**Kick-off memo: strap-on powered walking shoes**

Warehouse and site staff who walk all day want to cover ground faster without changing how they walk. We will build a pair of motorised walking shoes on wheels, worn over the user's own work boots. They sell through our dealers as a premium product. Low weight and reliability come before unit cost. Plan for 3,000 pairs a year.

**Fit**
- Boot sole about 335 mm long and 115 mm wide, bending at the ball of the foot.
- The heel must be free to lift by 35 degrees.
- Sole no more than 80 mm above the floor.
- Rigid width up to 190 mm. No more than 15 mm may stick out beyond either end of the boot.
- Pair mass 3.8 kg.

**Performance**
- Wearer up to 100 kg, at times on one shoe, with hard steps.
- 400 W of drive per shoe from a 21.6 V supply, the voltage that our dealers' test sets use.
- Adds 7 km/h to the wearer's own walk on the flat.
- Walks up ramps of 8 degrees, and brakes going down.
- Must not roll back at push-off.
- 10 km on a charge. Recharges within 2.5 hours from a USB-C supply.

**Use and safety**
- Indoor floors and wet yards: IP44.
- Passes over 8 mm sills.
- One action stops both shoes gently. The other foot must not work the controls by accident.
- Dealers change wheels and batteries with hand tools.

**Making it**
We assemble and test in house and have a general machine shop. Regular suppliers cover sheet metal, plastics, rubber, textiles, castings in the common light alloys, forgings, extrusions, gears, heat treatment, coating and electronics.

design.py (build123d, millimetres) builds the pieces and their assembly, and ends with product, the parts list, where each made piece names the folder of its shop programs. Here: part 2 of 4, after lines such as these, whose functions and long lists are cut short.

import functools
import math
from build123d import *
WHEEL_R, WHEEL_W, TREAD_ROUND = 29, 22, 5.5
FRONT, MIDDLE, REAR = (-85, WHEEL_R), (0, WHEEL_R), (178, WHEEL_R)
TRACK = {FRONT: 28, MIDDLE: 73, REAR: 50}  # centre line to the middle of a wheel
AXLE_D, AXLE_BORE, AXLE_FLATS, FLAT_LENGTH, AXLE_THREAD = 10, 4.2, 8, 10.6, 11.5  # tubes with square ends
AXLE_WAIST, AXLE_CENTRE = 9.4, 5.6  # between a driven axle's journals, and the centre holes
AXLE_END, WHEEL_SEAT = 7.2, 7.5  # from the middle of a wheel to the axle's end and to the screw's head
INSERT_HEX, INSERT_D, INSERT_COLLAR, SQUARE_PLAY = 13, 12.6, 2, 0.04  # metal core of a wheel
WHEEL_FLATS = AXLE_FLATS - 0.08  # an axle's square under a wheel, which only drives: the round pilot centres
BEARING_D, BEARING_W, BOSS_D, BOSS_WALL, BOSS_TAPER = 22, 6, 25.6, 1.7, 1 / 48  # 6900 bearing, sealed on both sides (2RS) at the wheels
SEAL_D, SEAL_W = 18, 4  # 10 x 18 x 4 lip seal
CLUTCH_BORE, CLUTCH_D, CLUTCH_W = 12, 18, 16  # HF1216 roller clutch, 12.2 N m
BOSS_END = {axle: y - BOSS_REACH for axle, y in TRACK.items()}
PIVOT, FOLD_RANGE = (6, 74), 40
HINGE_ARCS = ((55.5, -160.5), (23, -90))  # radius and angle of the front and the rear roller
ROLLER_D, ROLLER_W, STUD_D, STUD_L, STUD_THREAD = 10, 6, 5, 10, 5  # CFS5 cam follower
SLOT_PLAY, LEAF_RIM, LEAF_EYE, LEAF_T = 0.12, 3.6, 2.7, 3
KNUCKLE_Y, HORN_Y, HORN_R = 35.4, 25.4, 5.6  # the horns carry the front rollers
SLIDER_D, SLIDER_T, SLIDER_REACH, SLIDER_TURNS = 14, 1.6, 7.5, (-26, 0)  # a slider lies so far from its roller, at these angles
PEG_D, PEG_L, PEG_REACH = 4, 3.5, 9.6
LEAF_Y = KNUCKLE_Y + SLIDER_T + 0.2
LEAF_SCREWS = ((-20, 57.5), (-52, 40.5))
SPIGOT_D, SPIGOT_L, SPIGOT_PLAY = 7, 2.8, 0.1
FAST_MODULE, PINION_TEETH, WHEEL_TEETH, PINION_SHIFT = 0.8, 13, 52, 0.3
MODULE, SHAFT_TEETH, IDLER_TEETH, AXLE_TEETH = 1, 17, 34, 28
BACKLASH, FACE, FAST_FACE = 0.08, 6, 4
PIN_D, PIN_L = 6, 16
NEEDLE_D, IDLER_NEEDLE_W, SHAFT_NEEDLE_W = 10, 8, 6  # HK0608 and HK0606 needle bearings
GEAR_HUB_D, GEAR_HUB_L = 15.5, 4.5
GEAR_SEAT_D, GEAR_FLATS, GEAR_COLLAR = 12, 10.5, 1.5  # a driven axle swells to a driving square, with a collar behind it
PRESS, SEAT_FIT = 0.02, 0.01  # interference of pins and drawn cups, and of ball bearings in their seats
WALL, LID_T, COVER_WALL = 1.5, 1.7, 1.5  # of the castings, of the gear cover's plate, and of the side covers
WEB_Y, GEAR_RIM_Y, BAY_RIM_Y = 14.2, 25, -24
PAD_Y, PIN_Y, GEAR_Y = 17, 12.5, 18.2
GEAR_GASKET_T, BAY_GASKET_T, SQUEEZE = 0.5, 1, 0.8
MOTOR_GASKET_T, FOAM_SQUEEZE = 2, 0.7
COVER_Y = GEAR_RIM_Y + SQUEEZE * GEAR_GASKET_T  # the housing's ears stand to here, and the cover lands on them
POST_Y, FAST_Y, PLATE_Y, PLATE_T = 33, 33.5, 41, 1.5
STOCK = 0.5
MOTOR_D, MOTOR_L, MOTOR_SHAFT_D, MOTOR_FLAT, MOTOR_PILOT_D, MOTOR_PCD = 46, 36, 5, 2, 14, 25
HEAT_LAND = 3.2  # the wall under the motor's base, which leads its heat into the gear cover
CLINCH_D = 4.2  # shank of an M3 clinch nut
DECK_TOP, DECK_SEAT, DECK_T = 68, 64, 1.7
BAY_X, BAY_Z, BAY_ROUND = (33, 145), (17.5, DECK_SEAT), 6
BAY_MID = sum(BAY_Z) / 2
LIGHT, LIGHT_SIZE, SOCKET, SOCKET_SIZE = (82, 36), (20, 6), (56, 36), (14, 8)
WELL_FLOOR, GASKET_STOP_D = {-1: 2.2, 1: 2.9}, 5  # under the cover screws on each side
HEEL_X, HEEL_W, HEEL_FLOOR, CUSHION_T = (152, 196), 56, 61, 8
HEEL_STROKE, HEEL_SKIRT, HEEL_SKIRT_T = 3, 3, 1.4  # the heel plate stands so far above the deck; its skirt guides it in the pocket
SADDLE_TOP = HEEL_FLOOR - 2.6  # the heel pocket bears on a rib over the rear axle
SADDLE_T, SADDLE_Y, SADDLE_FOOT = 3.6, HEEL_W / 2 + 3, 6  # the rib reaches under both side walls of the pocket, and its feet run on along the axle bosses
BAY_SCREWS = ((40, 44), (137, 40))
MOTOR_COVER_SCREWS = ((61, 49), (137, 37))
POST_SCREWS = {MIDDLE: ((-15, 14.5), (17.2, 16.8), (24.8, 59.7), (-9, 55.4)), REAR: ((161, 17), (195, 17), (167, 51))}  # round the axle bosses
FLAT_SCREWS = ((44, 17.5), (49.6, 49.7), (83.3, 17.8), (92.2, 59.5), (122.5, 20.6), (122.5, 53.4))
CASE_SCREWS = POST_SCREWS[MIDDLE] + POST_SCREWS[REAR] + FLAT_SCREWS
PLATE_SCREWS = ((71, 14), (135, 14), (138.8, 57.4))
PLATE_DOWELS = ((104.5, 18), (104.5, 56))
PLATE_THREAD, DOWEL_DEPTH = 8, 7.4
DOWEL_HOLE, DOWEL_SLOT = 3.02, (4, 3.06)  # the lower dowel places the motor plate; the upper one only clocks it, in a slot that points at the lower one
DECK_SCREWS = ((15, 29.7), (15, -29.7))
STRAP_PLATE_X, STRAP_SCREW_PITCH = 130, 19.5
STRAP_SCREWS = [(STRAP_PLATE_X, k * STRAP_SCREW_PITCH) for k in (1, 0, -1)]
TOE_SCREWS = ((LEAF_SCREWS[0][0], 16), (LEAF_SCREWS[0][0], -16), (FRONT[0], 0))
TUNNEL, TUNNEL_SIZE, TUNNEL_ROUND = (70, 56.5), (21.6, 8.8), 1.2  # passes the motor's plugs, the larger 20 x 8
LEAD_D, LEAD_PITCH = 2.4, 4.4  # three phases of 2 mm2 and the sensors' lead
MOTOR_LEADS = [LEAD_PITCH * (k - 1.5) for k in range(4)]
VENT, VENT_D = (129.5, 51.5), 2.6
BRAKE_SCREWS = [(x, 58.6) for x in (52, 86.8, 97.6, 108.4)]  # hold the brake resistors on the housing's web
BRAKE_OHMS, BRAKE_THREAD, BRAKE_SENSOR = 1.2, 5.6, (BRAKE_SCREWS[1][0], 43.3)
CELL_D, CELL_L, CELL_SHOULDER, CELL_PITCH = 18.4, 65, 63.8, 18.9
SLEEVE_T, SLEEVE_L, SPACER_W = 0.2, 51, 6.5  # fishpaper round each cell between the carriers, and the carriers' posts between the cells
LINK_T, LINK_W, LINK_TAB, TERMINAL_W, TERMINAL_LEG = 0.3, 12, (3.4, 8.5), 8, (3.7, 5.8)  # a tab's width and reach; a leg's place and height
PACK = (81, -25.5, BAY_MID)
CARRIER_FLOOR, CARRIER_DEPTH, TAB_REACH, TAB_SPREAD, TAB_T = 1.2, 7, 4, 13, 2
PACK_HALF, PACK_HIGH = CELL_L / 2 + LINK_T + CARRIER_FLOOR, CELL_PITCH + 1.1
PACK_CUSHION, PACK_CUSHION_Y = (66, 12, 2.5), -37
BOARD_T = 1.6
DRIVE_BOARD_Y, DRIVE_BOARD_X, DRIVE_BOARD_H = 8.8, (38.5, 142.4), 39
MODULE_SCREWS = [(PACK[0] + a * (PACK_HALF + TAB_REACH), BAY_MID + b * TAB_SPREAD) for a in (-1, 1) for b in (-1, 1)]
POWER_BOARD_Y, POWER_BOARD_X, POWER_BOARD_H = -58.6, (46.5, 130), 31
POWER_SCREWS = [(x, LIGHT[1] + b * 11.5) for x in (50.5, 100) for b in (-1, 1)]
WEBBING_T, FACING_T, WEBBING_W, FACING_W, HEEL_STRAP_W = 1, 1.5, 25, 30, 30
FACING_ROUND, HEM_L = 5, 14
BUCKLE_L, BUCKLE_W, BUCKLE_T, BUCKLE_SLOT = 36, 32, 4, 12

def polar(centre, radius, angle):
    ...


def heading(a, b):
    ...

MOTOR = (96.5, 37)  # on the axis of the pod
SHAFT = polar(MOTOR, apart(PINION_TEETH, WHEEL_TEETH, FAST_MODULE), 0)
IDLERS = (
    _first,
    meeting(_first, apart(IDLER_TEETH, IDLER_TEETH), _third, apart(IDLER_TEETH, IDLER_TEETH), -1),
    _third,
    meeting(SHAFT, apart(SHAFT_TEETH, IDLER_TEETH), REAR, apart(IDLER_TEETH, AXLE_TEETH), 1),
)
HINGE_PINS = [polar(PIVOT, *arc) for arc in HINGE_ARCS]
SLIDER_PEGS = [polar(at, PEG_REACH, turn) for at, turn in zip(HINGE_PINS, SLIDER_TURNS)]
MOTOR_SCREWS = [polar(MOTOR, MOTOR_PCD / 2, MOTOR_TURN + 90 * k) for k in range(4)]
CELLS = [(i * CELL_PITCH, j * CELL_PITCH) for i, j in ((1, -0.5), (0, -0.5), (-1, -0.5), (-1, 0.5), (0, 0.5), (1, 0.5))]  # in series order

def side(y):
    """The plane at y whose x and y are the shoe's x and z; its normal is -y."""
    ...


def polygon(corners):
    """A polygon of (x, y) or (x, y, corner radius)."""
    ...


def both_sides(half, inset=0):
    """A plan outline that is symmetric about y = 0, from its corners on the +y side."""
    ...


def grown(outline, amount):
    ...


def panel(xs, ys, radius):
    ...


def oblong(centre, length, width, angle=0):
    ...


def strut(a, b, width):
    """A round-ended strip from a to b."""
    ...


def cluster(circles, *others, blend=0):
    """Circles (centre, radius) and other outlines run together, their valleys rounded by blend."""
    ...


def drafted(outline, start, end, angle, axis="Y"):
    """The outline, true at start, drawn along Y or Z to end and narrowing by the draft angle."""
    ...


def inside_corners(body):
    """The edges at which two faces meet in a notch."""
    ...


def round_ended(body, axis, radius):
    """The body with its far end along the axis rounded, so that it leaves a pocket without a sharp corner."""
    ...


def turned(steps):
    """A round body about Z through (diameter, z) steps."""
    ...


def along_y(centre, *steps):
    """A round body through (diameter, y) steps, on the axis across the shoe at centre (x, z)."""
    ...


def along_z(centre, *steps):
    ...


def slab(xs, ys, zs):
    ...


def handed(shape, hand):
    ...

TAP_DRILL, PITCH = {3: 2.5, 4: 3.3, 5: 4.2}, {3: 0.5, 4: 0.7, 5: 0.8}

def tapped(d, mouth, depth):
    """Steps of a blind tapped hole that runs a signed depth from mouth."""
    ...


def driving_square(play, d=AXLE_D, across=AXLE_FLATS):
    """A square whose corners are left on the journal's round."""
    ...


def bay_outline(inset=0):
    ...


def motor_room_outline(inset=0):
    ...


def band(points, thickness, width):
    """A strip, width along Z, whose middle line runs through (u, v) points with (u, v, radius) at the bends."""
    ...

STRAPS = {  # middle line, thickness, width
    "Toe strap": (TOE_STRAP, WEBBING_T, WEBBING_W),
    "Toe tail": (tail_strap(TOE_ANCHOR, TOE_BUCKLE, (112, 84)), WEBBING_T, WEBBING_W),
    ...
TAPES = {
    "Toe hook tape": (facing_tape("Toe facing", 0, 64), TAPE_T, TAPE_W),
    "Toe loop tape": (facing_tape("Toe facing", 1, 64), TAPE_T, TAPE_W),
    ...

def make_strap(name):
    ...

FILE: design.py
def make_facing(name):
    (u, tip), *_ = STRAPS[name][0]
    with BuildPart() as piece:
        add(make_strap(name))
        fillet(piece.edges().filter_by(Axis.X).filter_by_position(Axis.Y, tip - 0.1, tip + 0.1), FACING_ROUND)
    return piece.part


def tape(name):
    return band(*TAPES[name])


def make_buckle():
    """Magnetic buckle for 25 webbing: x along the strap, y outward, z across."""
    with BuildPart() as buckle:
        extrude(side(0) * panel((-BUCKLE_L / 2, BUCKLE_L / 2), (-BUCKLE_W / 2, BUCKLE_W / 2), 3), BUCKLE_T / 2, both=True)
        for end in (1, -1):
            extrude(side(0) * panel((end * (BUCKLE_SLOT - 2), end * (BUCKLE_SLOT + 2)), (-WEBBING_W / 2 - 0.5, WEBBING_W / 2 + 0.5), 0.5), BUCKLE_T, both=True, mode=Mode.SUBTRACT)
        add(drafted(panel((-9, 9), (-14, 14), 3), BUCKLE_T / 2, 7, 18))
        add(slab((2, 3), (BUCKLE_T / 2 + 1, 8), (-15, 15)), mode=Mode.SUBTRACT)
    return buckle.part


# ---- The wearer's boots, without laces
BOOT_ROWS = [(-111, 12, 99), (-107, 25, 112), (-97, 36, 122), (-78, 45.5, 127), (-50, 52, 130), (-20, 54, 132), (10, 52, 143), (35, 50.5, 161), (60, 49, 184),
             (85, 48, 199), (115, 47, 198), (150, 45, 186), (180, 38, 180), (196, 29, 180), (205, 19, 172), (209, 9, 150)]  # x, half width, top
SOLE_OUTLINE = [(-117, 20, 34), (-81, 50, 50), (-25, 58, 80), (10, 54, 60), (110, 50, 80), (184, 45, 40), (217, 22, 28)]
SOLE_TOP, VAMP_R, VAMP_HALF, VAMP_FROM = 90, 63, 51.5, 86
BOOT_ARCH = [(1, 0), (0.99, 0.3), (0.9, 0.62), (0.6, 0.9), (0, 1)]


def sole_profile():
    return side(0) * polygon([(-120, DECK_TOP + 5), (-98, DECK_TOP), (100, DECK_TOP), (HEEL_X[0] - 2, DECK_TOP + HEEL_STROKE), (HEEL_X[1], DECK_TOP + HEEL_STROKE), (220, 78), (220, 104), (140, 98), (PIVOT[0], SOLE_TOP), (-96, SOLE_TOP), (-103, 101), (-120, 101)])


def boot_section(half, foot, top):
    with BuildSketch() as section:
        with BuildLine():
            arch = Spline([(s * half * a, foot + (top - foot) * b) for s, points in ((1, BOOT_ARCH), (-1, BOOT_ARCH[-2::-1])) for a, b in points])
            Line(arch @ 1, arch @ 0)
        make_face()
    return section.sketch


@functools.cache
def boot_sole():
    with BuildPart() as sole:
        loft([Plane.XY.offset(z) * both_sides(SOLE_OUTLINE, inset) for z, inset in ((DECK_TOP - 1, 3), (76, 0.8), (77, 2), (79, 0), (SOLE_TOP + 2, 0.2), (120, 3))], ruled=True)
        extrude(sole_profile(), 70, both=True, mode=Mode.INTERSECT)
    return sole.part


@functools.cache
def boot_upper():
    with BuildPart() as upper:
        loft([Plane.YZ.offset(x) * boot_section(half, SOLE_TOP - 6, top) for x, half, top in BOOT_ROWS])
        extrude(sole_profile(), 70, both=True, mode=Mode.SUBTRACT)
        # Collar and tongue
        extrude(Plane.XY.offset(120) * oblong((139, 0), 118, 60), 100, dir=(0, 0, 1), mode=Mode.SUBTRACT)
        extrude(Plane((75, 0, 196), x_dir=(0, 1, 0), z_dir=(1, 0, 0.15)) * panel((-33, 33), (-30, 30), 24), 5, both=True)
    return upper.part


def vamp(start, sweep, play=0):
    """The part of the boot that creases, drawn as a roll about the toe hinge so that the toe cap can fold over it."""
    plane = Plane((PIVOT[0], 0, PIVOT[1]), x_dir=(0, 1, 0), z_dir=Vector(1, 0, 0).rotate(Axis.Y, 90 - start))
    with BuildPart() as roll:
        revolve(plane * boot_section(VAMP_HALF + play, 2 - play, VAMP_R + play), Axis(plane.origin, (0, -1, 0)), sweep)
    return roll.part


def make_boot_heel(shape):
    """The boot behind the ball of the foot, which stands on the deck."""
    with BuildPart() as boot:
        add(shape())
        extrude(side(0) * polygon([(PIVOT[0], 0), PIVOT, polar(PIVOT, 200, VAMP_FROM), (250, 280), (250, 0)]), 70, both=True, mode=Mode.INTERSECT)
        if shape is boot_upper:
            add(vamp(VAMP_FROM, FOLD_RANGE + 2))
    return boot.part


def make_boot_toe(shape):
    with BuildPart() as boot:
        add(shape())
        extrude(side(0) * polygon([(PIVOT[0], 0), PIVOT, polar(PIVOT, 200, VAMP_FROM + FOLD_RANGE), (-150, 240), (-150, 0)]), 70, both=True, mode=Mode.INTERSECT)
        add(vamp(VAMP_FROM, 2 * FOLD_RANGE + 3, 0.2), mode=Mode.SUBTRACT)
    return boot.part


def tip_radius(teeth, module=MODULE, shift=0):
    return module * (teeth / 2 + 1 + shift)


GEAR_ROOMS = [(at, tip_radius(teeth) + 1.1) for at, teeth in ((MIDDLE, AXLE_TEETH), *((i, IDLER_TEETH) for i in IDLERS), (SHAFT, SHAFT_TEETH), (REAR, AXLE_TEETH))]
FAST_ROOMS = [(SHAFT, tip_radius(WHEEL_TEETH, FAST_MODULE, -PINION_SHIFT) + 1.5), (MOTOR, MOTOR_PCD / 2 + 3.8)]
EAR_R, BORE_LIP, LIP_D = 3.3, 1.2, 14.4
RIB_T, HORN_WALL = 2.6, 2.2
SHUT_OFF = 3  # degrees, where the die's halves close on each other along the pull
KNUCKLE_X, KNUCKLE_Z, KNUCKLE_FACE = -18.2, (29.5, 52), KNUCKLE_Y - 0.3  # its front wall, and its face beside the pads
TUNNEL_FOOT, TUNNEL_TIE = (77.5, 48), (82, 50.6)  # fill the corners between the tunnel and two idlers, and the wall under the motor
SHAFT_SEAT_Y, SHAFT_LIP_Y = PAD_Y - SHAFT_NEEDLE_W - 0.2, COVER_Y + BEARING_W


def knuckle_outline(inset=0):
    """The outside carries a seat for the deck; with inset, the room."""
    top, (low, high) = DECK_SEAT - 0.8 if inset else DECK_SEAT + 1, KNUCKLE_Z
    outline = polygon([(KNUCKLE_X, low, 3), (KNUCKLE_X, high, 3), (-3, high, 5), (8.5, top, 4), (21, top, 3.5), (21, 47, 4), (9, 34, 3), (-5, low, 3)])
    return grown(outline, -inset) if inset else outline


def horn_outline():
    """From the knuckle's front wall to the front roller, under the toe carrier's rear bar."""
    head, (low, high), root = HINGE_PINS[0], KNUCKLE_Z, KNUCKLE_X + HORN_WALL
    blade = polygon([polar(head, HORN_R, 80), (-35, 59, 8), (-24, high - 0.6, 8), (root, high - 0.6), (root, low + 0.6), (KNUCKLE_X - 1, low + 0.6, 6), (-44, 45.4, 10), polar(head, HORN_R, 220)])
    return cluster([(head, HORN_R)], blade)


def horn_pocket(ahead):
    """Leaves a channel whose web lies next to the leaf, so that the roller doesn't twist it; it ends so far ahead of the knuckle."""
    with BuildSketch() as sketch:
        add(grown(horn_outline(), -HORN_WALL))
        add([grown(roller_boss(0), 0.2), panel((KNUCKLE_X - ahead, 0), (0, DECK_SEAT), 1)], mode=Mode.SUBTRACT)
        offset(amount=-1.2)
        offset(amount=1.2)
    return sketch.sketch


def tunnel_outline(by=0, at=TUNNEL):
    return panel(*[(middle - size / 2 - by, middle + size / 2 + by) for middle, size in zip(at, TUNNEL_SIZE)], TUNNEL_ROUND + by)


@functools.cache
def case_outline():
    ears = [(at, EAR_R + 0.2) for at in CASE_SCREWS]
    return cluster([(at, r + WALL + 0.2) for at, r in GEAR_ROOMS] + ears + [(TUNNEL_FOOT, 3)], knuckle_outline(), tunnel_outline(WALL + 0.6), strut(*FLAT_SCREWS[-2:], 2 * EAR_R + 0.4), blend=2.5)


def gasket_edge():
    return cluster([(at, r + 2.1) for at, r in GEAR_ROOMS] + [(TUNNEL_FOOT, 3)], grown(knuckle_outline(WALL + 0.2), 2.1), tunnel_outline(3), blend=0.6)


def gasket_bed():
    """Here the rim is sunk for the gasket; the ears outside it stand on, and carry the cover."""
    return cluster([], grown(gasket_edge(), 0.2), knuckle_outline(-0.4))


@functools.cache
def gear_room():
    return cluster(GEAR_ROOMS, knuckle_outline(WALL + 0.2), blend=1.2)


def axle_boss(axle, s, root):
    return along_y(axle, (BOSS_D + abs(root - s * BOSS_END[axle]) * BOSS_TAPER, root), (BOSS_D, s * (BOSS_END[axle] + STOCK)))


def boss_floor(axle):
    return BOSS_END[axle] - BEARING_W - SEAL_W - 0.2 - BORE_LIP


def boss_core(axle, s, root):
    """The hollow of an axle boss, which opens into the gear room."""
    floor, d = s * boss_floor(axle), BOSS_D - 2 * BOSS_WALL
    return along_y(axle, (d + abs(root - floor) * BOSS_TAPER, root), (d, floor + 2 * math.copysign(1, root - floor)), (d - 4, floor))


def axle_bore(axle, s, stock=0):
    """Seats for bearing and lip seal, as machined or, with stock, as cast."""
    end, seat, seal = BOSS_END[axle] + stock, BOSS_END[axle] - BEARING_W + stock, BOSS_END[axle] - BEARING_W - SEAL_W - 0.2 + stock
    lean, lead, bore = stock, 0 if stock else 0.4, BEARING_D - SEAT_FIT - 2 * stock
    steps = [(bore + lean + 2 * lead, end), (bore + lean * 0.9, end - 0.4), (bore - lean / 2, seat), (SEAL_D - 2 * stock + lean / 2, seat),
             (SEAL_D - 2 * stock - lean / 2, seal), (LIP_D, seal), (LIP_D - 0.6 * stock, boss_floor(axle) - 1.5 * (not stock))]
    return along_y(axle, *[(d, s * y) for d, y in steps])


def roller_boss(k):
    """Round a cam follower's stud and its slider's peg."""
    return cluster([(HINGE_PINS[k], STUD_D + 0.3), (SLIDER_PEGS[k], PEG_D / 2 + 1.6)], strut(HINGE_PINS[k], SLIDER_PEGS[k], PEG_D + 3))


def roller_pad(k):
    """The machined face under a cam follower and its slider."""
    return cluster([(HINGE_PINS[k], STUD_D - 0.4)], strut(polar(HINGE_PINS[k], SLIDER_REACH - 2, SLIDER_TURNS[k]), polar(HINGE_PINS[k], SLIDER_REACH + 0.5, SLIDER_TURNS[k]), SLIDER_D - 3))


def deck_block():
    x = DECK_SCREWS[0][0]
    return panel((x - 3.5, x + 3.5), (52, DECK_SEAT + 0.6), 1.5)


def knuckle_pocket():
    """The end of the knuckle's room, beside the bosses for the rear roller and the deck screw."""
    with BuildSketch() as sketch:
        add(knuckle_outline(WALL + 0.9))
        add([roller_boss(1), deck_block()], mode=Mode.SUBTRACT)
        room = sketch.faces().sort_by(SortBy.AREA)[-1]
    return grown(grown(room, -1.4), 1.4)


def knuckle_pads(s):
    return [drafted(roller_pad(k), s * KNUCKLE_FACE, s * (KNUCKLE_Y + STOCK), 5) for k in range(len(HINGE_PINS))]


def knuckle_cores(s):
    """Cored holes for the studs and for the sliders' pegs."""
    face = s * (KNUCKLE_Y + STOCK)
    studs = [along_y(at, (3.8, face), (3.2, s * (KNUCKLE_Y - STUD_L + 1.7))) for at in HINGE_PINS]
    return studs + [along_y(at, (PEG_D + 0.02, face), (PEG_D - 0.1, s * (KNUCKLE_Y - PEG_L - 1))) for at in SLIDER_PEGS]


def knuckle_cuts(s):
    """What is machined at a knuckle: the pads, the holes for the studs, and the deck screw's hole."""
    face, plain = s * KNUCKLE_Y, s * (KNUCKLE_Y - STUD_L + STUD_THREAD)
    cuts = [drafted(grown(roller_pad(k), 0.5), face, s * (KNUCKLE_Y + 1), 0) for k in range(len(HINGE_PINS))]
    cuts += [along_y(at, (STUD_D + 0.02, face), (STUD_D + 0.02, plain), (STUD_D, plain), (STUD_D, s * (KNUCKLE_Y - STUD_L - 0.6))) for at in HINGE_PINS]
    return cuts + [along_z((x, y), *tapped(4, DECK_SEAT, -7)) for x, y in DECK_SCREWS if y * s > 0]


def saddle(s, root, angle):
    """The rib under the heel pocket, from a casting's parting out to the side s"""
    foot, top, end = REAR[1] + 11, SADDLE_TOP + 1, s * (SADDLE_Y + SADDLE_FOOT)
    with BuildPart() as rib:
        add(drafted(panel((REAR[0] - SADDLE_T / 2, REAR[0] + SADDLE_T / 2), (foot, top), 0.8), root, end, angle))
        flank = polygon([(root, foot), (end, foot), (s * SADDLE_Y, top), (root, top)])
        extrude(Plane.YZ.offset(REAR[0]) * flank, SADDLE_T, both=True, mode=Mode.INTERSECT)
    return rib.part


def horn_shadow():
    """The horn's outline, drawn on to the parting with its draft."""
    return drafted(horn_outline(), -HORN_Y, WEB_Y, -0.7)


def horn_steel():
    """The step of the die that forms the back of the housing's horn; it comes from the gear side, and leans all round."""
    return drafted(panel((HINGE_PINS[0][0] - 2 * HORN_R, KNUCKLE_X - 0.1), (KNUCKLE_Z[0] - 8, DECK_SEAT + 6), 4), WEB_Y, -HORN_Y, SHUT_OFF)


@functools.cache
def housing_casting():
    """The right housing as it leaves the die: gear room toward +y, power bay and axle bosses toward -y"""
    floor, rim, mouth = WEB_Y + WALL, COVER_Y + STOCK, BAY_RIM_Y - STOCK
    with BuildPart() as casting:
        # Power bay, web and gear case
        bay = panel((BAY_X[0] - 0.4, BAY_X[1] + 0.4), (BAY_Z[0] - 0.4, BAY_Z[1] + 0.9), BAY_ROUND + 0.4)
        add(drafted(bay, WEB_Y, mouth, 0.6))
        add(drafted(bay, WEB_Y, floor, 3))
        add(drafted(case_outline(), WEB_Y, rim, 1.4))
        add(drafted(knuckle_outline(), WEB_Y, -KNUCKLE_FACE, 1))
        # The horn; behind it the knuckle's front wall leans the other way
        add(drafted(horn_outline(), -HORN_Y, -KNUCKLE_FACE, 1.2))
        add(horn_shadow() - horn_steel())
        add(drafted(horn_pocket(2.5), -HORN_Y, HORN_WALL - KNUCKLE_FACE, 2), mode=Mode.SUBTRACT)
        add(knuckle_pads(-1))
        for axle in (MIDDLE, REAR):
            add(axle_boss(axle, -1, WEB_Y))
        for xs in ((MIDDLE[0] + 12.2, BAY_X[0] + 1), (BAY_X[1] - 1, REAR[0] - 12.2)):  # ribs that tie the axle bosses to the bay
            add(drafted(panel(xs, (WHEEL_R - 1.1, WHEEL_R + 1.1), 0.8), WEB_Y, BAY_RIM_Y + 4, 0.6))
        add(saddle(-1, WEB_Y, 0.7))
        add(drafted(bay_outline(WALL), mouth, WEB_Y, 0.55), mode=Mode.SUBTRACT)
        add(drafted(gear_room(), rim, floor, 1), mode=Mode.SUBTRACT)
        add(drafted(knuckle_outline(WALL + 0.4), floor, STUD_L - KNUCKLE_Y, 0.55), mode=Mode.SUBTRACT)
        add(drafted(knuckle_pocket(), STUD_L - KNUCKLE_Y, 2.5 - KNUCKLE_Y, 2), mode=Mode.SUBTRACT)
        for axle in (MIDDLE, REAR):
            add(boss_core(axle, -1, floor), mode=Mode.SUBTRACT)
            add(axle_bore(axle, -1, STOCK), mode=Mode.SUBTRACT)
        # Bosses for the gear pins and the drive shaft's bearing
        for at in IDLERS:
            add(along_y(at, (9.4, PIN_Y - 2.1), (10.4, WEB_Y), (11, WEB_Y), (10.4, PAD_Y + STOCK)))
            add(along_y(at, (5.2, PAD_Y + STOCK), (4.6, PIN_Y)), mode=Mode.SUBTRACT)
        add(along_y(SHAFT, (14, SHAFT_SEAT_Y - 1.6), (14.6, WEB_Y), (15, WEB_Y), (14.4, PAD_Y + STOCK)))
        add(along_y(SHAFT, (NEEDLE_D - 0.7, PAD_Y + STOCK), (NEEDLE_D - 1.1, SHAFT_SEAT_Y + STOCK)), mode=Mode.SUBTRACT)
        # In the bay: bosses for the cover and the power module, and the bar for the strap plate
        for x, z in BAY_SCREWS:
            wall = min(BAY_X, key=lambda end: abs(end - x))
            add(drafted(cluster([((x, z), 4.1)], panel((x, wall + math.copysign(0.6, x - wall)), (z - 1.4, z + 1.4), 0.6)), WEB_Y, mouth, 0.7))
        for at in MODULE_SCREWS:
            add(along_y(at, (7, WEB_Y), (6.4, DRIVE_BOARD_Y)))
            add(along_y(at, (2.8, DRIVE_BOARD_Y), (2.6, WEB_Y + 0.3)), mode=Mode.SUBTRACT)
        add(drafted(panel((STRAP_PLATE_X - 3.5, STRAP_PLATE_X + 3.5), (DECK_SEAT - 8.2, DECK_SEAT + 0.3), 2.5), WEB_Y, -STRAP_SCREW_PITCH - 3.2, 0.7))
        # Outside the gear case: bosses for the strap plate's third screw and for the brake resistors' screws
        add(drafted(panel((STRAP_PLATE_X - 3.2, STRAP_PLATE_X + 3.2), (DECK_SEAT - 7.8, DECK_SEAT + 0.7), 1), floor, STRAP_SCREW_PITCH + 3.2, 1.5))
        for at in BRAKE_SCREWS:
            add(drafted(strut(at, polar(at, 4, -90), 2 * EAR_R - 0.2) - grown(gear_room(), 0.1), floor, WEB_Y + BRAKE_THREAD + WALL, 2))
            add(along_y(at, (2.8, WEB_Y), (2.6, WEB_Y + BRAKE_THREAD)), mode=Mode.SUBTRACT)
        add(knuckle_cores(-1), mode=Mode.SUBTRACT)
        add(drafted(tunnel_outline(0.3), rim, WEB_Y, 1.5), mode=Mode.SUBTRACT)
        add(along_y(VENT, (VENT_D + 0.2, floor), (VENT_D, WEB_Y)), mode=Mode.SUBTRACT)
    return casting.part


@functools.cache
def housing():
    with BuildPart() as part:
        add(housing_casting())
        # Gear side
        add(slab((-30, 210), (COVER_Y, COVER_Y + 1), (0, 70)), mode=Mode.SUBTRACT)
        add(drafted(gasket_bed(), GEAR_RIM_Y, COVER_Y, 0), mode=Mode.SUBTRACT)
        for at in IDLERS:
            add(along_y(at, (12, PAD_Y + 1), (12, PAD_Y), (PIN_D + 0.6, PAD_Y), (PIN_D - PRESS, PAD_Y - 0.3), (PIN_D - PRESS, PIN_Y - 0.5)), mode=Mode.SUBTRACT)
        add(along_y(SHAFT, (16, PAD_Y + 1), (16, PAD_Y), (NEEDLE_D + 0.6, PAD_Y), (NEEDLE_D - PRESS, PAD_Y - 0.3), (NEEDLE_D - PRESS, SHAFT_SEAT_Y)), mode=Mode.SUBTRACT)
        add([along_y(at, *tapped(3, COVER_Y, -7.2)) for at in CASE_SCREWS], mode=Mode.SUBTRACT)
        # Bay side
        add(slab((BAY_X[0] - 2, BAY_X[1] + 2), (BAY_RIM_Y, BAY_RIM_Y - 1), (0, 70)), mode=Mode.SUBTRACT)
        add([along_y(at, *tapped(3, BAY_RIM_Y, 8.5)) for at in BAY_SCREWS], mode=Mode.SUBTRACT)
        for axle in (MIDDLE, REAR):
            add(along_y(axle, (BOSS_D + 2, -BOSS_END[axle]), (BOSS_D + 2, -BOSS_END[axle] - 1)), mode=Mode.SUBTRACT)
            add(axle_bore(axle, -1), mode=Mode.SUBTRACT)
        add(knuckle_cuts(-1), mode=Mode.SUBTRACT)
        # Top: seats for the deck and the heel pocket
        add(slab((0, BAY_X[1] + 2), (-70, 30), (DECK_SEAT, 70)), mode=Mode.SUBTRACT)
        add(slab((REAR[0] - 3, REAR[0] + 3), (-70, 30), (SADDLE_TOP, 70)), mode=Mode.SUBTRACT)
        add([along_z(at, *tapped(3, DECK_SEAT, -5)) for at in STRAP_SCREWS], mode=Mode.SUBTRACT)
    return part.part


def make_housing(hand):
    return handed(housing(), hand)


def fast_outline():
    """The wall round the first gear stage, thickened under the motor, with the ears for the motor plate."""
    ears = [(at, EAR_R + 0.3) for at in PLATE_SCREWS[1:] + PLATE_DOWELS]
    return cluster([(at, r + wall + 0.2) for (at, r), wall in zip(FAST_ROOMS, (WALL, HEAT_LAND))] + ears, blend=2.5)


def chimney_outline():
    """The wall round the motor's leads, with the post for the motor cover's front screw."""
    return cluster([(MOTOR_COVER_SCREWS[0], EAR_R + 0.3)], tunnel_outline(WALL + 0.3), blend=1.5)


def plate_seats():
    return cluster([(TUNNEL_TIE, 2)], fast_outline(), chimney_outline(), blend=1.2), cluster([(PLATE_SCREWS[0], EAR_R + 0.3)])


def gusset(axle, at, top):
    """A rib from an axle boss to a post, which rises toward the boss."""
    foot, start, reach = COVER_Y + LID_T, BOSS_D / 2 - 0.8, math.dist(axle, at)
    with BuildPart() as rib:
        add(drafted(panel((start, reach), (-RIB_T / 2 - 0.2, RIB_T / 2 + 0.2), 0.9), foot, top + 8, 1))
        extrude(Plane.XY.offset(-RIB_T) * polygon([(start, foot), (start, top + 8), (reach - EAR_R - 0.4, top), (reach, top), (reach, foot)]), 2 * RIB_T, dir=(0, 0, 1), mode=Mode.INTERSECT)
    return rib.part.moved(Pos(axle[0], 0, axle[1]) * Rot(0, -heading(axle, at), 0))


@functools.cache
def gear_cover_casting():
    """The right gear cover as it leaves the die; its outer wall encloses the first gear stage"""
    inside, outside, rim = COVER_Y - STOCK, COVER_Y + LID_T, PLATE_Y + STOCK
    low_posts = POST_SCREWS[MIDDLE][2:]  # the hinge leaf passes over these
    feet = [grown(seat, 0.3) for seat in (*plate_seats(), horn_outline())] + [strut(MIDDLE, at, RIB_T + 1) for at in low_posts]
    with BuildPart() as casting:
        add(drafted(cluster([], case_outline(), *feet, blend=2.5), inside, outside, 3))
        for seat in plate_seats():
            add(drafted(seat, outside, rim, 1))
        add(drafted(cluster(FAST_ROOMS, blend=1.2), rim, outside, 1), mode=Mode.SUBTRACT)
        # The horn, the rear roller's boss, and ribs that tie them to each other and to the axle boss
        upper, lower = (KNUCKLE_X + 0.6, KNUCKLE_Z[1] - 2.4), (KNUCKLE_X - 3, KNUCKLE_Z[0] + 3.8)
        on_boss = lambda at: polar(MIDDLE, BOSS_D / 2, heading(MIDDLE, at))
        ribs = [strut(a, b, RIB_T + 0.6) for a, b in ((upper, HINGE_PINS[1]), (upper, on_boss(upper)), (HINGE_PINS[1], on_boss(HINGE_PINS[1])))] + [strut(lower, polar(MIDDLE, BOSS_D / 2, 185), RIB_T + 1.4)]
        add([drafted(outline, outside, KNUCKLE_FACE, 1.5) for outline in (horn_outline(), cluster([], roller_boss(1), grown(roller_pad(1), 0.3)), deck_block(), *ribs)])
        add(drafted(horn_pocket(1.2), inside, KNUCKLE_FACE - HORN_WALL, 2), mode=Mode.SUBTRACT)
        add(knuckle_pads(1))
        # Ribs lead each wheel's moment from its boss to the posts of the case screws
        for axle, posts in POST_SCREWS.items():
            add(axle_boss(axle, 1, outside))
            for at in posts:
                add(along_y(at, (2 * EAR_R + 0.1, outside), (2 * EAR_R - 0.2, POST_Y)))
                add(gusset(axle, at, POST_Y - 0.3) if at not in low_posts else drafted(strut(polar(axle, BOSS_D / 2, heading(axle, at)), at, RIB_T + 0.4), outside, POST_Y - 0.3, 1.5))
        add([along_y(at, (2 * EAR_R - 0.2, POST_Y), (2 * EAR_R + 0.2, KNUCKLE_Y + 1)) for at in low_posts], mode=Mode.SUBTRACT)
        add(saddle(1, inside, 1.5))
        for axle in POST_SCREWS:
            add(axle_bore(axle, 1, STOCK), mode=Mode.SUBTRACT)
            add(boss_core(axle, 1, inside), mode=Mode.SUBTRACT)
        for at in IDLERS:
            add(along_y(at, (10.4, outside), (9.6, PIN_Y + PIN_L + 2.1)))
            add(along_y(at, (5.2, inside), (4.7, PIN_Y + PIN_L)), mode=Mode.SUBTRACT)
        add(along_y(SHAFT, (BOSS_D + 0.6, outside), (BOSS_D, SHAFT_LIP_Y + BORE_LIP)))
        add(along_y(SHAFT, (BEARING_D - 0.6, inside), (BEARING_D - 1.2, SHAFT_LIP_Y - STOCK), (BEARING_D - 2.8, SHAFT_LIP_Y - STOCK), (BEARING_D - 3, SHAFT_LIP_Y + BORE_LIP)), mode=Mode.SUBTRACT)
        add(knuckle_cores(1), mode=Mode.SUBTRACT)
        add(drafted(tunnel_outline(0.3), inside, rim, 1), mode=Mode.SUBTRACT)
    return casting.part


@functools.cache
def gear_cover():
    with BuildPart() as part:
        add(gear_cover_casting())
        # Inner face
        add(slab((-60, 210), (COVER_Y - 1, COVER_Y), (0, 70)), mode=Mode.SUBTRACT)
        add([along_y(at, (PIN_D + 0.6, COVER_Y), (PIN_D + 0.02, COVER_Y + 0.3), (PIN_D + 0.02, PIN_Y + PIN_L + 0.6)) for at in IDLERS], mode=Mode.SUBTRACT)
        add(along_y(SHAFT, (BEARING_D + 0.8, COVER_Y), (BEARING_D - SEAT_FIT, COVER_Y + 0.4), (BEARING_D - SEAT_FIT, SHAFT_LIP_Y)), mode=Mode.SUBTRACT)
        add([along_y(at, (3.4, COVER_Y), (3.4, COVER_Y + LID_T + 0.1 if at in FLAT_SCREWS else POST_Y)) for at in CASE_SCREWS], mode=Mode.SUBTRACT)
        # Outer side
        add(slab((BAY_X[0], BAY_X[1] + 5), (PLATE_Y, PLATE_Y + 1), (0, 70)), mode=Mode.SUBTRACT)
        add([along_y(at, *tapped(3, PLATE_Y, -PLATE_THREAD)) for at in PLATE_SCREWS + MOTOR_COVER_SCREWS[:1]], mode=Mode.SUBTRACT)
        add([along_y(at, (3 - PRESS, PLATE_Y), (3 - PRESS, PLATE_Y - DOWEL_DEPTH)) for at in PLATE_DOWELS], mode=Mode.SUBTRACT)
        for axle in (MIDDLE, REAR):
            add(along_y(axle, (BOSS_D + 2, BOSS_END[axle]), (BOSS_D + 2, BOSS_END[axle] + 1)), mode=Mode.SUBTRACT)
            add(axle_bore(axle, 1), mode=Mode.SUBTRACT)
        add(knuckle_cuts(1), mode=Mode.SUBTRACT)
        add(slab((0, 30), (20, 40), (DECK_SEAT, 70)), mode=Mode.SUBTRACT)
        add(slab((REAR[0] - 3, REAR[0] + 3), (20, 40), (SADDLE_TOP, 70)), mode=Mode.SUBTRACT)
    return part.part


def make_gear_cover(hand):
    return handed(gear_cover(), hand)


def flat(outline, thickness):
    with BuildPart() as sheet:
        extrude(outline, thickness, dir=(0, 0, 1))
    return sheet.part


def gear_gasket_outline():
    with BuildSketch() as sketch:
        add(gasket_edge())
        add([grown(gear_room(), -1), tunnel_outline(0.1)], mode=Mode.SUBTRACT)
    return sketch.sketch


def make_gear_gasket():
    return flat(gear_gasket_outline(), GEAR_GASKET_T)


def make_bay_gasket():
    with BuildSketch() as sketch:
        add(bay_outline())
        add(bay_outline(3.1), mode=Mode.SUBTRACT)
        add(cluster([(at, 5.4) for at in BAY_SCREWS]))
        add(cluster([(at, GASKET_STOP_D / 2 + 0.1) for at in BAY_SCREWS]), mode=Mode.SUBTRACT)
    return flat(sketch.sketch, BAY_GASKET_T)


def make_motor_gasket():
    with BuildSketch() as sketch:
        add(motor_room_outline())
        add(motor_room_outline(3.1), mode=Mode.SUBTRACT)
    return flat(sketch.sketch, MOTOR_GASKET_T)


def dowel_slot():
    return oblong(PLATE_DOWELS[1], *DOWEL_SLOT, heading(*PLATE_DOWELS))

def make_motor_plate():
    """Closes the first gear stage and the motor's room, and bears the deck. Drawn in the shoe's x and z; the left shoe takes it turned over"""
    holes = [(MOTOR, MOTOR_PILOT_D), (MOTOR_COVER_SCREWS[1], CLINCH_D), (PLATE_DOWELS[0], DOWEL_HOLE)]
    holes += [(at, 3.4) for at in (*MOTOR_SCREWS, *PLATE_SCREWS, MOTOR_COVER_SCREWS[0])]
    with BuildPart() as plate:
        with BuildSketch():
            add(cluster([(SHAFT, FAST_ROOMS[0][1] + WALL + 0.3)] + [(at, 4.4) for at in PLATE_SCREWS[:2]], motor_room_outline(), blend=2))
            add([cluster([(at, d / 2) for at, d in holes]), tunnel_outline(), dowel_slot()], mode=Mode.SUBTRACT)
        extrude(amount=PLATE_T)
    return plate.part


# ---- Gears and shafts: the axis is Z, and a tooth points along +X
def gear_outline(teeth, module=MODULE, shift=0):
    """Involute teeth, 20 degrees pressure angle."""
    pressure, pitch = math.radians(20), module * teeth / 2
    base, tip, root = pitch * math.cos(pressure), tip_radius(teeth, module, shift), pitch - module * (1.25 - shift)
    involute = lambda angle: math.tan(angle) - angle
    at_pitch = (module * (math.pi / 2 + 2 * shift * math.tan(pressure)) - BACKLASH) / (2 * pitch)
    half = lambda r: math.degrees(at_pitch + involute(pressure) - involute(math.acos(min(base / r, 1))))
    low = max(base, root + 0.3 * module)
    with BuildSketch() as sketch:
        with BuildLine():
            for k in range(teeth):
                middle = 360 * k / teeth
                rise, fall = ([polar((0, 0), r, middle + s * half(r)) for r in (root, low, (2 * low + tip) / 3, (low + 2 * tip) / 3, tip)] for s in (-1, 1))
                Spline(rise)
                RadiusArc(rise[-1], fall[-1], -tip)
                Spline(fall[::-1])
                RadiusArc(fall[0], polar((0, 0), root, middle + 360 / teeth - half(root)), -root)
        make_face()
    return sketch.sketch


IDLER_HOLES, WHEEL_HOLES = (7, 6.8, 10.2), (6, 10, 12.1)  # count, diameter, radius of their circle
IDLER_RELIEF, WHEEL_RELIEF = (6, 3.5), (8, 2)  # width and depth of the groove that thins the spokes
AXLE_RECESS = (21.5, 4)  # diameter and depth
CLIP_GROOVE = (7, 1.1)  # DIN 6799 clip 7
GEAR_PLAY = 0.06  # filled by retaining compound; the square carries the torque
WHEEL_BOSS_L = FAST_Y - SHAFT_LIP_Y
WHEEL_BOSS = [(13, -WHEEL_BOSS_L), (13, -0.5), (14, 0)]  # bears on the inner ring of the 6900 bearing
GEAR_HUB = [(GEAR_HUB_D - 0.6, -GEAR_HUB_L), (GEAR_HUB_D, 0.3 - GEAR_HUB_L), (GEAR_HUB_D, -0.5), (GEAR_HUB_D + 1, 0)]
PINION_FACE = 6.5


def chamfered_bore(d, low, high):
    return turned([(d + 0.6, low), (d, low + 0.3), (d, high - 0.3), (d + 0.6, high)])


def lightening(holes, relief, thickness):
    (count, d, radius), (width, depth) = holes, relief
    groove = ring(2 * radius - width, 2 * radius + width, depth).moved(Pos(0, 0, thickness - depth))
    return [groove] + [along_z(polar((0, 0), radius, 360 * (k + 0.5) / count), (d, 0), (d, thickness)) for k in range(count)]


def make_idler():
    with BuildPart() as gear:
        extrude(gear_outline(IDLER_TEETH), FACE)
        add([chamfered_bore(NEEDLE_D - PRESS, 0, FACE), *lightening(IDLER_HOLES, IDLER_RELIEF, FACE)], mode=Mode.SUBTRACT)
    return gear.part


def make_axle_gear():
    with BuildPart() as gear:
        extrude(gear_outline(AXLE_TEETH), FACE)
        add(turned(GEAR_HUB))
        add(turned([(AXLE_RECESS[0] - 1, FACE - AXLE_RECESS[1]), (AXLE_RECESS[0], FACE - AXLE_RECESS[1] + 0.5), (AXLE_RECESS[0], FACE)]), mode=Mode.SUBTRACT)
        extrude(driving_square(GEAR_PLAY, GEAR_SEAT_D, GEAR_FLATS), FACE + GEAR_HUB_L, both=True, mode=Mode.SUBTRACT)
    return gear.part


def make_drive_wheel():
    with BuildPart() as gear:
        extrude(gear_outline(WHEEL_TEETH, FAST_MODULE, -PINION_SHIFT), FAST_FACE)
        add(turned(WHEEL_BOSS))
        add(lightening(WHEEL_HOLES, WHEEL_RELIEF, FAST_FACE), mode=Mode.SUBTRACT)
        extrude(driving_square(SQUARE_PLAY), FAST_FACE, both=True, mode=Mode.SUBTRACT)
    return gear.part


def motor_shaft_section(play=0):
    with BuildSketch() as sketch:
        Circle((MOTOR_SHAFT_D + play) / 2)
        with Locations((MOTOR_FLAT + play / 2, 0)):
            Rectangle(MOTOR_SHAFT_D, MOTOR_SHAFT_D, align=(Align.MIN, Align.CENTER), mode=Mode.SUBTRACT)
    return sketch.sketch


PINION_PLAY = 0.06  # filled by retaining compound; the flat carries the torque


def make_motor_pinion():
    with BuildPart() as gear:
        extrude(gear_outline(PINION_TEETH, FAST_MODULE, PINION_SHIFT), PINION_FACE)
        extrude(motor_shaft_section(PINION_PLAY), PINION_FACE, mode=Mode.SUBTRACT)
    return gear.part


SHAFT_TEETH_Z = (GEAR_Y - 0.5, GEAR_Y + FACE + 0.5)
CLIP_Z, SQUARE_Z, SHAFT_END = FAST_Y + FAST_FACE + 0.05, SHAFT_LIP_Y - 0.2, PLATE_Y - 0.5
SHAFT_BORE = (4, 22)  # diameter and depth
AXLE_FIT, SHAFT_FIT = AXLE_D + 0.005, AXLE_D + 0.01  # k5 and m5
# The 6900 bearing locates the shaft; its other end slides in the needle bearing
SHAFT_STEPS = [(5.4, SHAFT_SEAT_Y + 0.4), (PIN_D, SHAFT_SEAT_Y + 0.7), (PIN_D, SHAFT_TEETH_Z[0] - 0.3), (PIN_D + 0.6, SHAFT_TEETH_Z[0]), (14, SHAFT_TEETH_Z[0]), (14, SHAFT_TEETH_Z[1]), (12.6, SHAFT_TEETH_Z[1]), (12.6, COVER_Y),
               (SHAFT_FIT, COVER_Y), (SHAFT_FIT, CLIP_Z), (CLIP_GROOVE[0], CLIP_Z), (CLIP_GROOVE[0], CLIP_Z + CLIP_GROOVE[1]), (SHAFT_FIT, CLIP_Z + CLIP_GROOVE[1]), (SHAFT_FIT, SHAFT_END - 0.3), (9.4, SHAFT_END)]


def flats(start, end, across=AXLE_FLATS):
    """What the mill takes off a journal to leave the driving square."""
    one = slab((across / 2, AXLE_D), (-AXLE_D, AXLE_D), (start, end))
    return [one.rotate(Axis.Z, 90 * k) for k in range(4)]


def make_drive_shaft():
    """The pinion is cut on its shaft; z is the shoe's y."""
    with BuildPart() as shaft:
        add(turned(SHAFT_STEPS))
        extrude(Plane.XY.offset(SHAFT_TEETH_Z[0]) * gear_outline(SHAFT_TEETH), SHAFT_TEETH_Z[1] - SHAFT_TEETH_Z[0])
        add(flats(SQUARE_Z, SHAFT_END), mode=Mode.SUBTRACT)
        d, depth = SHAFT_BORE
        add(turned([(0, SHAFT_END - depth), (d, SHAFT_END - depth + 0.18 * d), (d, SHAFT_END)]), mode=Mode.SUBTRACT)
    return shaft.part


GEAR_SEAT = (GEAR_Y - GEAR_HUB_L, GEAR_Y + FACE - AXLE_RECESS[1] + 0.5)  # where the square begins and ends


def axle_steps(axle, s):
    """From the end on the side s inward: the front axle swells to the clutch's race, and a driven one, past its waist, to its gear's seat."""
    end = s * (TRACK[axle] + AXLE_END)
    journal = [(AXLE_D - 1, end), (AXLE_FIT, end - s * 0.5)]
    if axle == FRONT:
        return journal + [(AXLE_FIT, s * (CLUTCH_W / 2 + 3)), (CLUTCH_BORE, s * (CLUTCH_W / 2 + 1))]
    neck, shoulder = s * (boss_floor(axle) - 1), GEAR_SEAT[1] if s > 0 else GEAR_SEAT[0] - GEAR_COLLAR
    return journal + [(AXLE_FIT, neck), (AXLE_WAIST, neck - s * 2), (AXLE_WAIST, shoulder + s * 2), (GEAR_SEAT_D, shoulder)]


def make_axle(axle):
    end = TRACK[axle] + AXLE_END
    with BuildPart() as shaft:
        add(turned(axle_steps(axle, -1) + axle_steps(axle, 1)[::-1]))
        Cylinder(AXLE_BORE / 2, 2 * end, mode=Mode.SUBTRACT)
        for s in (1, -1):
            add(turned(tapped(5, s * end, -s * AXLE_THREAD)), mode=Mode.SUBTRACT)
            add(flats(s * (end - FLAT_LENGTH), s * end, WHEEL_FLATS), mode=Mode.SUBTRACT)
        if axle != FRONT:
            add([turned([(AXLE_CENTRE, s * end), (0, s * (end - AXLE_CENTRE / 2))]) for s in (1, -1)], mode=Mode.SUBTRACT)
            add(flats(GEAR_SEAT[0], end, GEAR_FLATS), mode=Mode.SUBTRACT)
    return shaft.part


# ---- Toe carrier and hinge
CARRIER_BAR, CARRIER_ARM_Y, CARRIER_WEB, CARRIER_SEAT_X = 9, 11, 1.7, -58
SHELF_X, SHELF_T, NOSE_X = PIVOT[0] - 3, (3.2, 1.6), -104  # the shelf's edge, its thickness at root and edge, and the tip of the rib under the nose


@functools.cache
def toe_carrier_casting():
    """Two cross bars between the leaves, a shelf under the ball of the foot, and a flanged arm down to the axle boss; parted at y = 0"""
    top, tip = DECK_SEAT + 0.9, LEAF_Y + STOCK
    back, front = LEAF_SCREWS
    bars = cluster([(at, CARRIER_BAR / 2 + 0.3) for at in LEAF_SCREWS])
    crest = (CARRIER_SEAT_X, DECK_SEAT - 2)
    arm = polygon([(back[0], crest[1] - 1), crest, polar(FRONT, BOSS_D / 2 - 0.3, 115), FRONT, polar(FRONT, BOSS_D / 2 - 0.6, -55), polar(front, CARRIER_BAR / 2 - 0.3, -55), front, back])
    post = strut(front, (CARRIER_SEAT_X, top - 1), RIB_T)
    post_slope = polygon([(0, 0), (0, top + 1), (CARRIER_ARM_Y + 1, top + 1), (LEAF_Y - 2, front[1] + CARRIER_BAR / 2 + 1), (LEAF_Y - 2, 0)])
    pockets = grown(arm, -1.9) - grown(bars, 0.3) - grown(post, 0.1) - cluster([(FRONT, BOSS_D / 2 + 0.35)])
    shelf = polygon([(back[0] - 1.5, back[1]), (back[0] - 1.5, top - 0.4, 0.5), (SHELF_X, top - 0.4, 0.5), (SHELF_X, DECK_SEAT - SHELF_T[1], 0.8), (back[0] + 5.5, DECK_SEAT - SHELF_T[0], 1.5), (back[0] + 3, back[1])])
    with BuildPart() as casting:
        add(drafted(arm, 0, CARRIER_ARM_Y, 1))
        add([drafted(grown(grown(pocket, -1.1), 1.1), CARRIER_ARM_Y, CARRIER_WEB / 2, 1) for pocket in pockets.faces()], mode=Mode.SUBTRACT)
        add([along_y(at, (CARRIER_BAR + 0.8, 0), (CARRIER_BAR, tip)) for at in LEAF_SCREWS])
        # Seats for the toe plate; the post slopes out to the front bar's ends, which take the force of the hinge's stops
        add(drafted(shelf, LEAF_Y - 0.6, 0, -0.55))
        add(drafted(panel((back[0] - 3.8, back[0] + 3.8), (back[1], top + 0.1), 1.5), 0, TOE_SCREWS[0][1] + 4.5, 0.9))
        add(drafted(post, 0, LEAF_Y - 2, 0.6) & extrude(Plane.YZ * post_slope, 80, both=True, mode=Mode.PRIVATE))
        add(drafted(panel((FRONT[0] - 3.8, FRONT[0] + 3.8), (54, top), 2), 0, 4.5, 2))
        add(drafted(panel((FRONT[0] - 1.3, FRONT[0] + 1.3), (FRONT[1] + 10, 56), 0.8), 0, 4.4, 2))
        add(drafted(polygon([(FRONT[0], top - 0.2), (NOSE_X, top - 0.2, 0.5), (NOSE_X, DECK_SEAT - 2.5, 1), polar(FRONT, BOSS_D / 2 - 0.5, 130), FRONT]), 0, 1.4, 2))
        add([along_y(at, (SPIGOT_D + 1, tip), (SPIGOT_D + 0.8, tip + SPIGOT_L)) for at in LEAF_SCREWS])
        end, seat = BOSS_END[FRONT] + STOCK, BOSS_END[FRONT] - BEARING_W + STOCK
        add(along_y(FRONT, (BOSS_D + 0.5, 0), (BOSS_D, end)))
        add(along_y(FRONT, (BEARING_D - 0.5, end), (BEARING_D - 0.9, seat), (BEARING_D - 1.8, seat), (BEARING_D - 2.1, CLUTCH_W / 2 + 1), (CLUTCH_D - 0.7, CLUTCH_W / 2), (CLUTCH_D - 1.1, 0)), mode=Mode.SUBTRACT)
        mirror(about=Plane.XZ)
    return casting.part


def make_toe_carrier():
    end, seat = BOSS_END[FRONT], BOSS_END[FRONT] - BEARING_W
    with BuildPart() as carrier:
        add(toe_carrier_casting())
        for s in (1, -1):
            steps = [(BOSS_D + 2, end + 1), (BOSS_D + 2, end), (BEARING_D + 0.8, end), (BEARING_D - SEAT_FIT, end - 0.4), (BEARING_D - SEAT_FIT, seat), (CLUTCH_D - PRESS, seat), (CLUTCH_D - PRESS, 0)]
            add(along_y(FRONT, *[(d, s * y) for d, y in steps]), mode=Mode.SUBTRACT)
            # Spigots carry the leaves; the screws only hold them on
            add(slab((-60, 0), (s * LEAF_Y, s * 50), (30, 70)), mode=Mode.SUBTRACT)
            add([along_y(at, (SPIGOT_D, s * LEAF_Y), (SPIGOT_D, s * (LEAF_Y + SPIGOT_L))) for at in LEAF_SCREWS])
            add([along_y(at, *tapped(4, s * (LEAF_Y + SPIGOT_L), -s * 11)) for at in LEAF_SCREWS], mode=Mode.SUBTRACT)
        add(slab((-110, 10), (-50, 50), (DECK_SEAT, 70)), mode=Mode.SUBTRACT)
        add([along_z(at, *tapped(4, DECK_SEAT, -6.2)) for at in TOE_SCREWS], mode=Mode.SUBTRACT)
    return carrier.part


def arc_ends(k, beyond):
    """The angles between which a roller runs in the leaf, and so much beyond at both ends."""
    radius, start = HINGE_ARCS[k]
    more = math.degrees(beyond / radius)
    return start - more, start + FOLD_RANGE + more


def arc_band(k, width, beyond):
    start, end = arc_ends(k, beyond)
    with BuildSketch() as sketch:
        with BuildLine(mode=Mode.PRIVATE):
            arc = CenterArc(PIVOT, HINGE_ARCS[k][0], start, end - start)
        SlotArc(arc, width)
    return sketch.sketch


SLOT_W, SLOT_OVERRUN = ROLLER_D + SLOT_PLAY, ((0.1 - SLOT_PLAY) / 2, 0.4)  # the front slot's ends are the hinge's stops; the rear roller stays clear of its slot's


def leaf_slots(stock=0):
    return [arc_band(k, SLOT_W - 2 * stock, beyond) for k, beyond in enumerate(SLOT_OVERRUN)]


def leaf_outline():
    back, front = LEAF_SCREWS
    rims = [arc_band(k, SLOT_W + 2 * LEAF_RIM, beyond) for k, beyond in enumerate(SLOT_OVERRUN)]
    arms = strut(back, polar(HINGE_PINS[1], 5, 180), 10), strut(back, polar(PIVOT, HINGE_ARCS[0][0], -134), 9)
    with BuildSketch() as sketch:
        add(cluster([(at, (SPIGOT_D + SPIGOT_PLAY) / 2 + LEAF_EYE) for at in LEAF_SCREWS], *rims, *arms, blend=3.5))
        add(panel((FRONT[0], 0), (DECK_SEAT - 0.1, DECK_TOP), 1), mode=Mode.SUBTRACT)  # a flat that props the toe plate
    return sketch.sketch


def make_hinge_leaf():
    """Spring-tempered steel, drawn in the shoe's x and z, with a milled raceway for each roller."""
    with BuildPart() as leaf:
        with BuildSketch():
            add(leaf_outline())
            add(leaf_slots(), mode=Mode.SUBTRACT)
            with Locations(*LEAF_SCREWS):
                Circle((SPIGOT_D + SPIGOT_PLAY) / 2, mode=Mode.SUBTRACT)
        extrude(amount=LEAF_T)
    return leaf.part


def make_hinge_slider():
    """A crescent that takes the leaf's side thrust; its roller stands at the origin, and z = 0 bears on the pad"""
    with BuildSketch() as crescent:
        add(cluster([((SLIDER_REACH, 0), SLIDER_D / 2)]))
        Circle(ROLLER_D / 2 + 0.3, mode=Mode.SUBTRACT)
        fillet(crescent.vertices().sort_by(Axis.X)[:2], 1)
    with BuildPart() as slider:
        add(drafted(crescent.sketch, 0, SLIDER_T, 2, "Z"))
        add(along_z((PEG_REACH, 0), (PEG_D - 0.6, -PEG_L), (PEG_D + 0.02, 0.5 - PEG_L), (PEG_D + 0.08, 0)))
    return slider.part


# ---- Power module
CARRIER_PARTING = CARRIER_FLOOR + 0.6
TAB_WINDOW = 4.3  # from the carrier's outside to the window over a solder tab


def make_cell_carrier():
    """An end cap for six cells, which enter along -Z; x is across the shoe, and the tabs lie toward +x."""
    wide, high, height = PACK_HIGH + CELL_PITCH / 2, PACK_HIGH, CARRIER_FLOOR + CARRIER_DEPTH
    tab = DRIVE_BOARD_Y - BOARD_T - PACK[1]
    with BuildPart() as carrier:
        add([drafted(panel((-wide, wide), (-high, high), CELL_PITCH / 2 + 1.2), CARRIER_PARTING, end, 0.6, "Z") for end in (0, height)])
        for s in (1, -1):
            ys = (s * (TAB_SPREAD - 4), s * (TAB_SPREAD + 4))
            add(drafted(panel((wide - 6, tab - 0.7), (ys[0] + 0.5 * s, ys[1] - 0.5 * s), 0.4), CARRIER_PARTING, 0, 1, "Z"))
            add(drafted(panel((tab - TAB_T, tab), ys, 0.5), CARRIER_PARTING, -TAB_REACH - 3, 0.5, "Z"))
            notch = polygon([(s * TAB_SPREAD - 1.5, 1.6 - TAB_REACH, 1.2), (s * TAB_SPREAD + 1.5, 1.6 - TAB_REACH, 1.2), (s * TAB_SPREAD + 1.7, -TAB_REACH - 4), (s * TAB_SPREAD - 1.7, -TAB_REACH - 4)])
            extrude(Plane.YZ.offset(tab) * notch, TAB_T + 1, both=True, mode=Mode.SUBTRACT)
        fillet(inside_corners(carrier.part).filter_by(Axis.Y).filter_by_position(Axis.Z, -0.1, 0.1), CARRIER_FLOOR / 2)  # the roots of the tabs
        nest = CELL_D / 2 + 0.15
        room = drafted(panel((-CELL_PITCH - nest, CELL_PITCH + nest), (-CELL_PITCH / 2 - nest, CELL_PITCH / 2 + nest), nest), height, CARRIER_FLOOR, 0.6, "Z")
        add(round_ended(room, -Axis.Z, CARRIER_FLOOR / 2), mode=Mode.SUBTRACT)
        # Posts hold the cells apart
        for x in (-CELL_PITCH / 2, CELL_PITCH / 2):
            add(drafted(panel((x - SPACER_W / 2, x + SPACER_W / 2), (-SPACER_W / 2, SPACER_W / 2), 1.3), CARRIER_FLOOR, height, 0.5, "Z"))
            add(along_z((x, 0), (4, height), (3.8, CARRIER_FLOOR)), mode=Mode.SUBTRACT)
        # Windows over the poles, and over the links' solder tabs, which lie between the cells
        add([along_z(at, (12, CARRIER_FLOOR), (11.9, 0)) for at in CELLS], mode=Mode.SUBTRACT)
        tabs = [(a * CELL_PITCH / 2, b * (high - TAB_WINDOW)) for a in (1, -1) for b in (1, -1)] + [(TAB_WINDOW - wide, 0)]
        add([along_z(at, (4.5, CARRIER_FLOOR), (4.4, 0)) for at in tabs], mode=Mode.SUBTRACT)
    return carrier.part


def make_cell_link():
    """The tap is soldered to the tab, which points along +Y into the gap between two cells."""
    (width, reach), half = LINK_TAB, CELL_PITCH / 2 + 4
    return flat(cluster([], panel((-half, half), (-LINK_W / 2, LINK_W / 2), 4), panel((-width / 2, width / 2), (0, reach), 0.8), blend=0.5), LINK_T)


def terminal_line():
    leg, height = TERMINAL_LEG
    return [(-4, LINK_T / 2), (leg, LINK_T / 2, 1.5 * LINK_T), (leg, height)]


def make_cell_terminal():
    """Its foot is welded to the pole at y = 0, and the lead is soldered to its leg, which stands out through the carrier."""
    return band(terminal_line(), LINK_T, TERMINAL_W)


def make_pack_cushion():
    length, width, thickness = PACK_CUSHION
    return flat(panel((-length / 2, length / 2), (-width / 2, width / 2), 2), thickness)


def make_lead_seal():
    """One of two halves that are laid round the motor's leads and pushed into the tunnel; the flange lies on the plate, at z = 0."""
    depth, flange = 6, 1.2
    with BuildPart() as seal:
        add(drafted(tunnel_outline(0.45, (0, 0)), 0, -depth, 2, "Z"))
        add(drafted(panel(*[(-size / 2 - lip, size / 2 + lip) for size, lip in zip(TUNNEL_SIZE, (1.2, -0.1))], 1), 0, flange, 3, "Z"))
        add([along_z((x, 0), (LEAD_D, -depth), (LEAD_D, flange)) for x in MOTOR_LEADS], mode=Mode.SUBTRACT)
        split(bisect_by=Plane.XZ, keep=Keep.BOTTOM)
    return seal.part


def board_blank(outline, holes, d):
    with BuildPart() as board:
        extrude(outline, BOARD_T, dir=(0, 0, 1))
        add([along_z(at, (d, 0), (d, BOARD_T)) for at in holes], mode=Mode.SUBTRACT)
    return board.part


DRIVE_HOLES = [(x, z - BAY_MID) for x, z in MODULE_SCREWS]
POWER_HOLES = [(x, z - LIGHT[1]) for x, z in POWER_SCREWS]


def drive_board_corners():
    """x is the shoe's; alike on both sides of y = 0, so that both shoes share the board. The notches pass two bosses and the sensors' lead."""
    (front, back), edge, lead = DRIVE_BOARD_X, DRIVE_BOARD_H / 2, TUNNEL[0] + MOTOR_LEADS[-1]
    half = [(front + 7, 8.5, 1), (front, 8.5, 1), (front, edge, 2), (lead - 1.6, edge, 1), (lead - 1.6, edge - 5.4, 1), (lead + 2, edge - 5.4, 1), (lead + 2, edge, 1),
            (125, edge, 1), (125, 14.3, 1), (back, 14.3, 1), (back, 5.5, 1), (135.2, 5.5, 2), (132.2, 2.5, 2)]
    return half + [(x, -y, r) for x, y, r in reversed(half)]


def power_board_corners():
    """The tail tapers under the cover's facets."""
    (front, back), edge = POWER_BOARD_X, POWER_BOARD_H / 2
    half = [(front, edge, 2), (back - 8.5, edge, 2), (back - 1, 8.4, 2), (back, 4, 2)]
    return half + [(x, -y, r) for x, y, r in reversed(half)]


def make_drive_board():
    return board_blank(polygon(drive_board_corners()), DRIVE_HOLES, 3.2)


def make_power_board():
    return board_blank(polygon(power_board_corners()), POWER_HOLES, 2.4)


# ---- Bought parts
def ring(bore, outside, width):
    with BuildPart() as part:
        with BuildSketch():
            Circle(outside / 2)
            Circle(bore / 2, mode=Mode.SUBTRACT)
        extrude(amount=width)
    return part.part


def socket_screw(steps, key, depth):
    with BuildPart() as screw:
        add(turned(steps))
        with BuildSketch(Plane.XY.offset(steps[-1][1])):
            RegularPolygon(key / 2, 6, major_radius=False)
        extrude(amount=-depth, mode=Mode.SUBTRACT)
    return screw.part


def shank(d, length):
    return [(0.8 * d, -length), (d, 0.1 * d - length)]


def button_screw(d, length):
    return socket_screw(shank(d, length) + [(d, 0), (1.9 * d, 0), (1.9 * d, 0.08 * d), (1.5 * d, 0.36 * d), (0.85 * d, 0.55 * d)], {3: 2, 4: 2.5}[d], 0.35 * d)


def flanged_screw(d, length):
    """ISO 7380-2."""
    flange = 2.35 * d
    return socket_screw(shank(d, length) + [(d, 0), (flange, 0), (flange, 0.2 * d), (1.7 * d, 0.2 * d), (1.35 * d, 0.42 * d), (0.85 * d, 0.55 * d)], {4: 2.5, 5: 3}[d], 0.35 * d)


def male_thread(d, start, end):
    return [{"male": True, "d": d, "pitch": PITCH[d], "from": [0, 0, start], "to": [0, 0, end]}]


def countersunk_screw(d, length):
    return socket_screw(shank(d, length) + [(d, -0.62 * d), (2.24 * d, 0)], {3: 2, 4: 2.5}[d], 0.4 * d)


def tapping_screw(d, length):
    return socket_screw([(0.2 * d, -length), (d, 0.8 * d - length), (d, 0), (1.9 * d, 0), (1.9 * d, 0.48 * d), (1.25 * d, 0.83 * d)], 0.6 * d, 0.4 * d)


def forming_screw():
    """DIN 7500 C, M3 x 8."""
    return socket_screw(shank(3, 8) + [(3, 0), (5.6, 0), (5.6, 1.5), (3.8, 2.4)], 2, 1.2)


def follower_stud():
    """The stud of a CFS5 cam follower; its side plate bears on z = 0."""
    plate, race, head = 8.4, 6.4, ROLLER_W + 0.5
    return socket_screw(shank(STUD_D, STUD_L) + [(STUD_D, 0), (plate, 0), (plate, 0.45), (race, 0.45), (race, head + 0.05), (plate, head + 0.05), (plate, head + 0.5)], 3, 2.5)


def follower_roller():
    with BuildPart() as roller:
        add(turned([(ROLLER_D - 0.4, 0.5), (ROLLER_D, 0.7), (ROLLER_D, ROLLER_W + 0.3), (ROLLER_D - 0.4, ROLLER_W + 0.5)]))
        Cylinder(6.44 / 2, 3 * ROLLER_W, mode=Mode.SUBTRACT)
    return roller.part
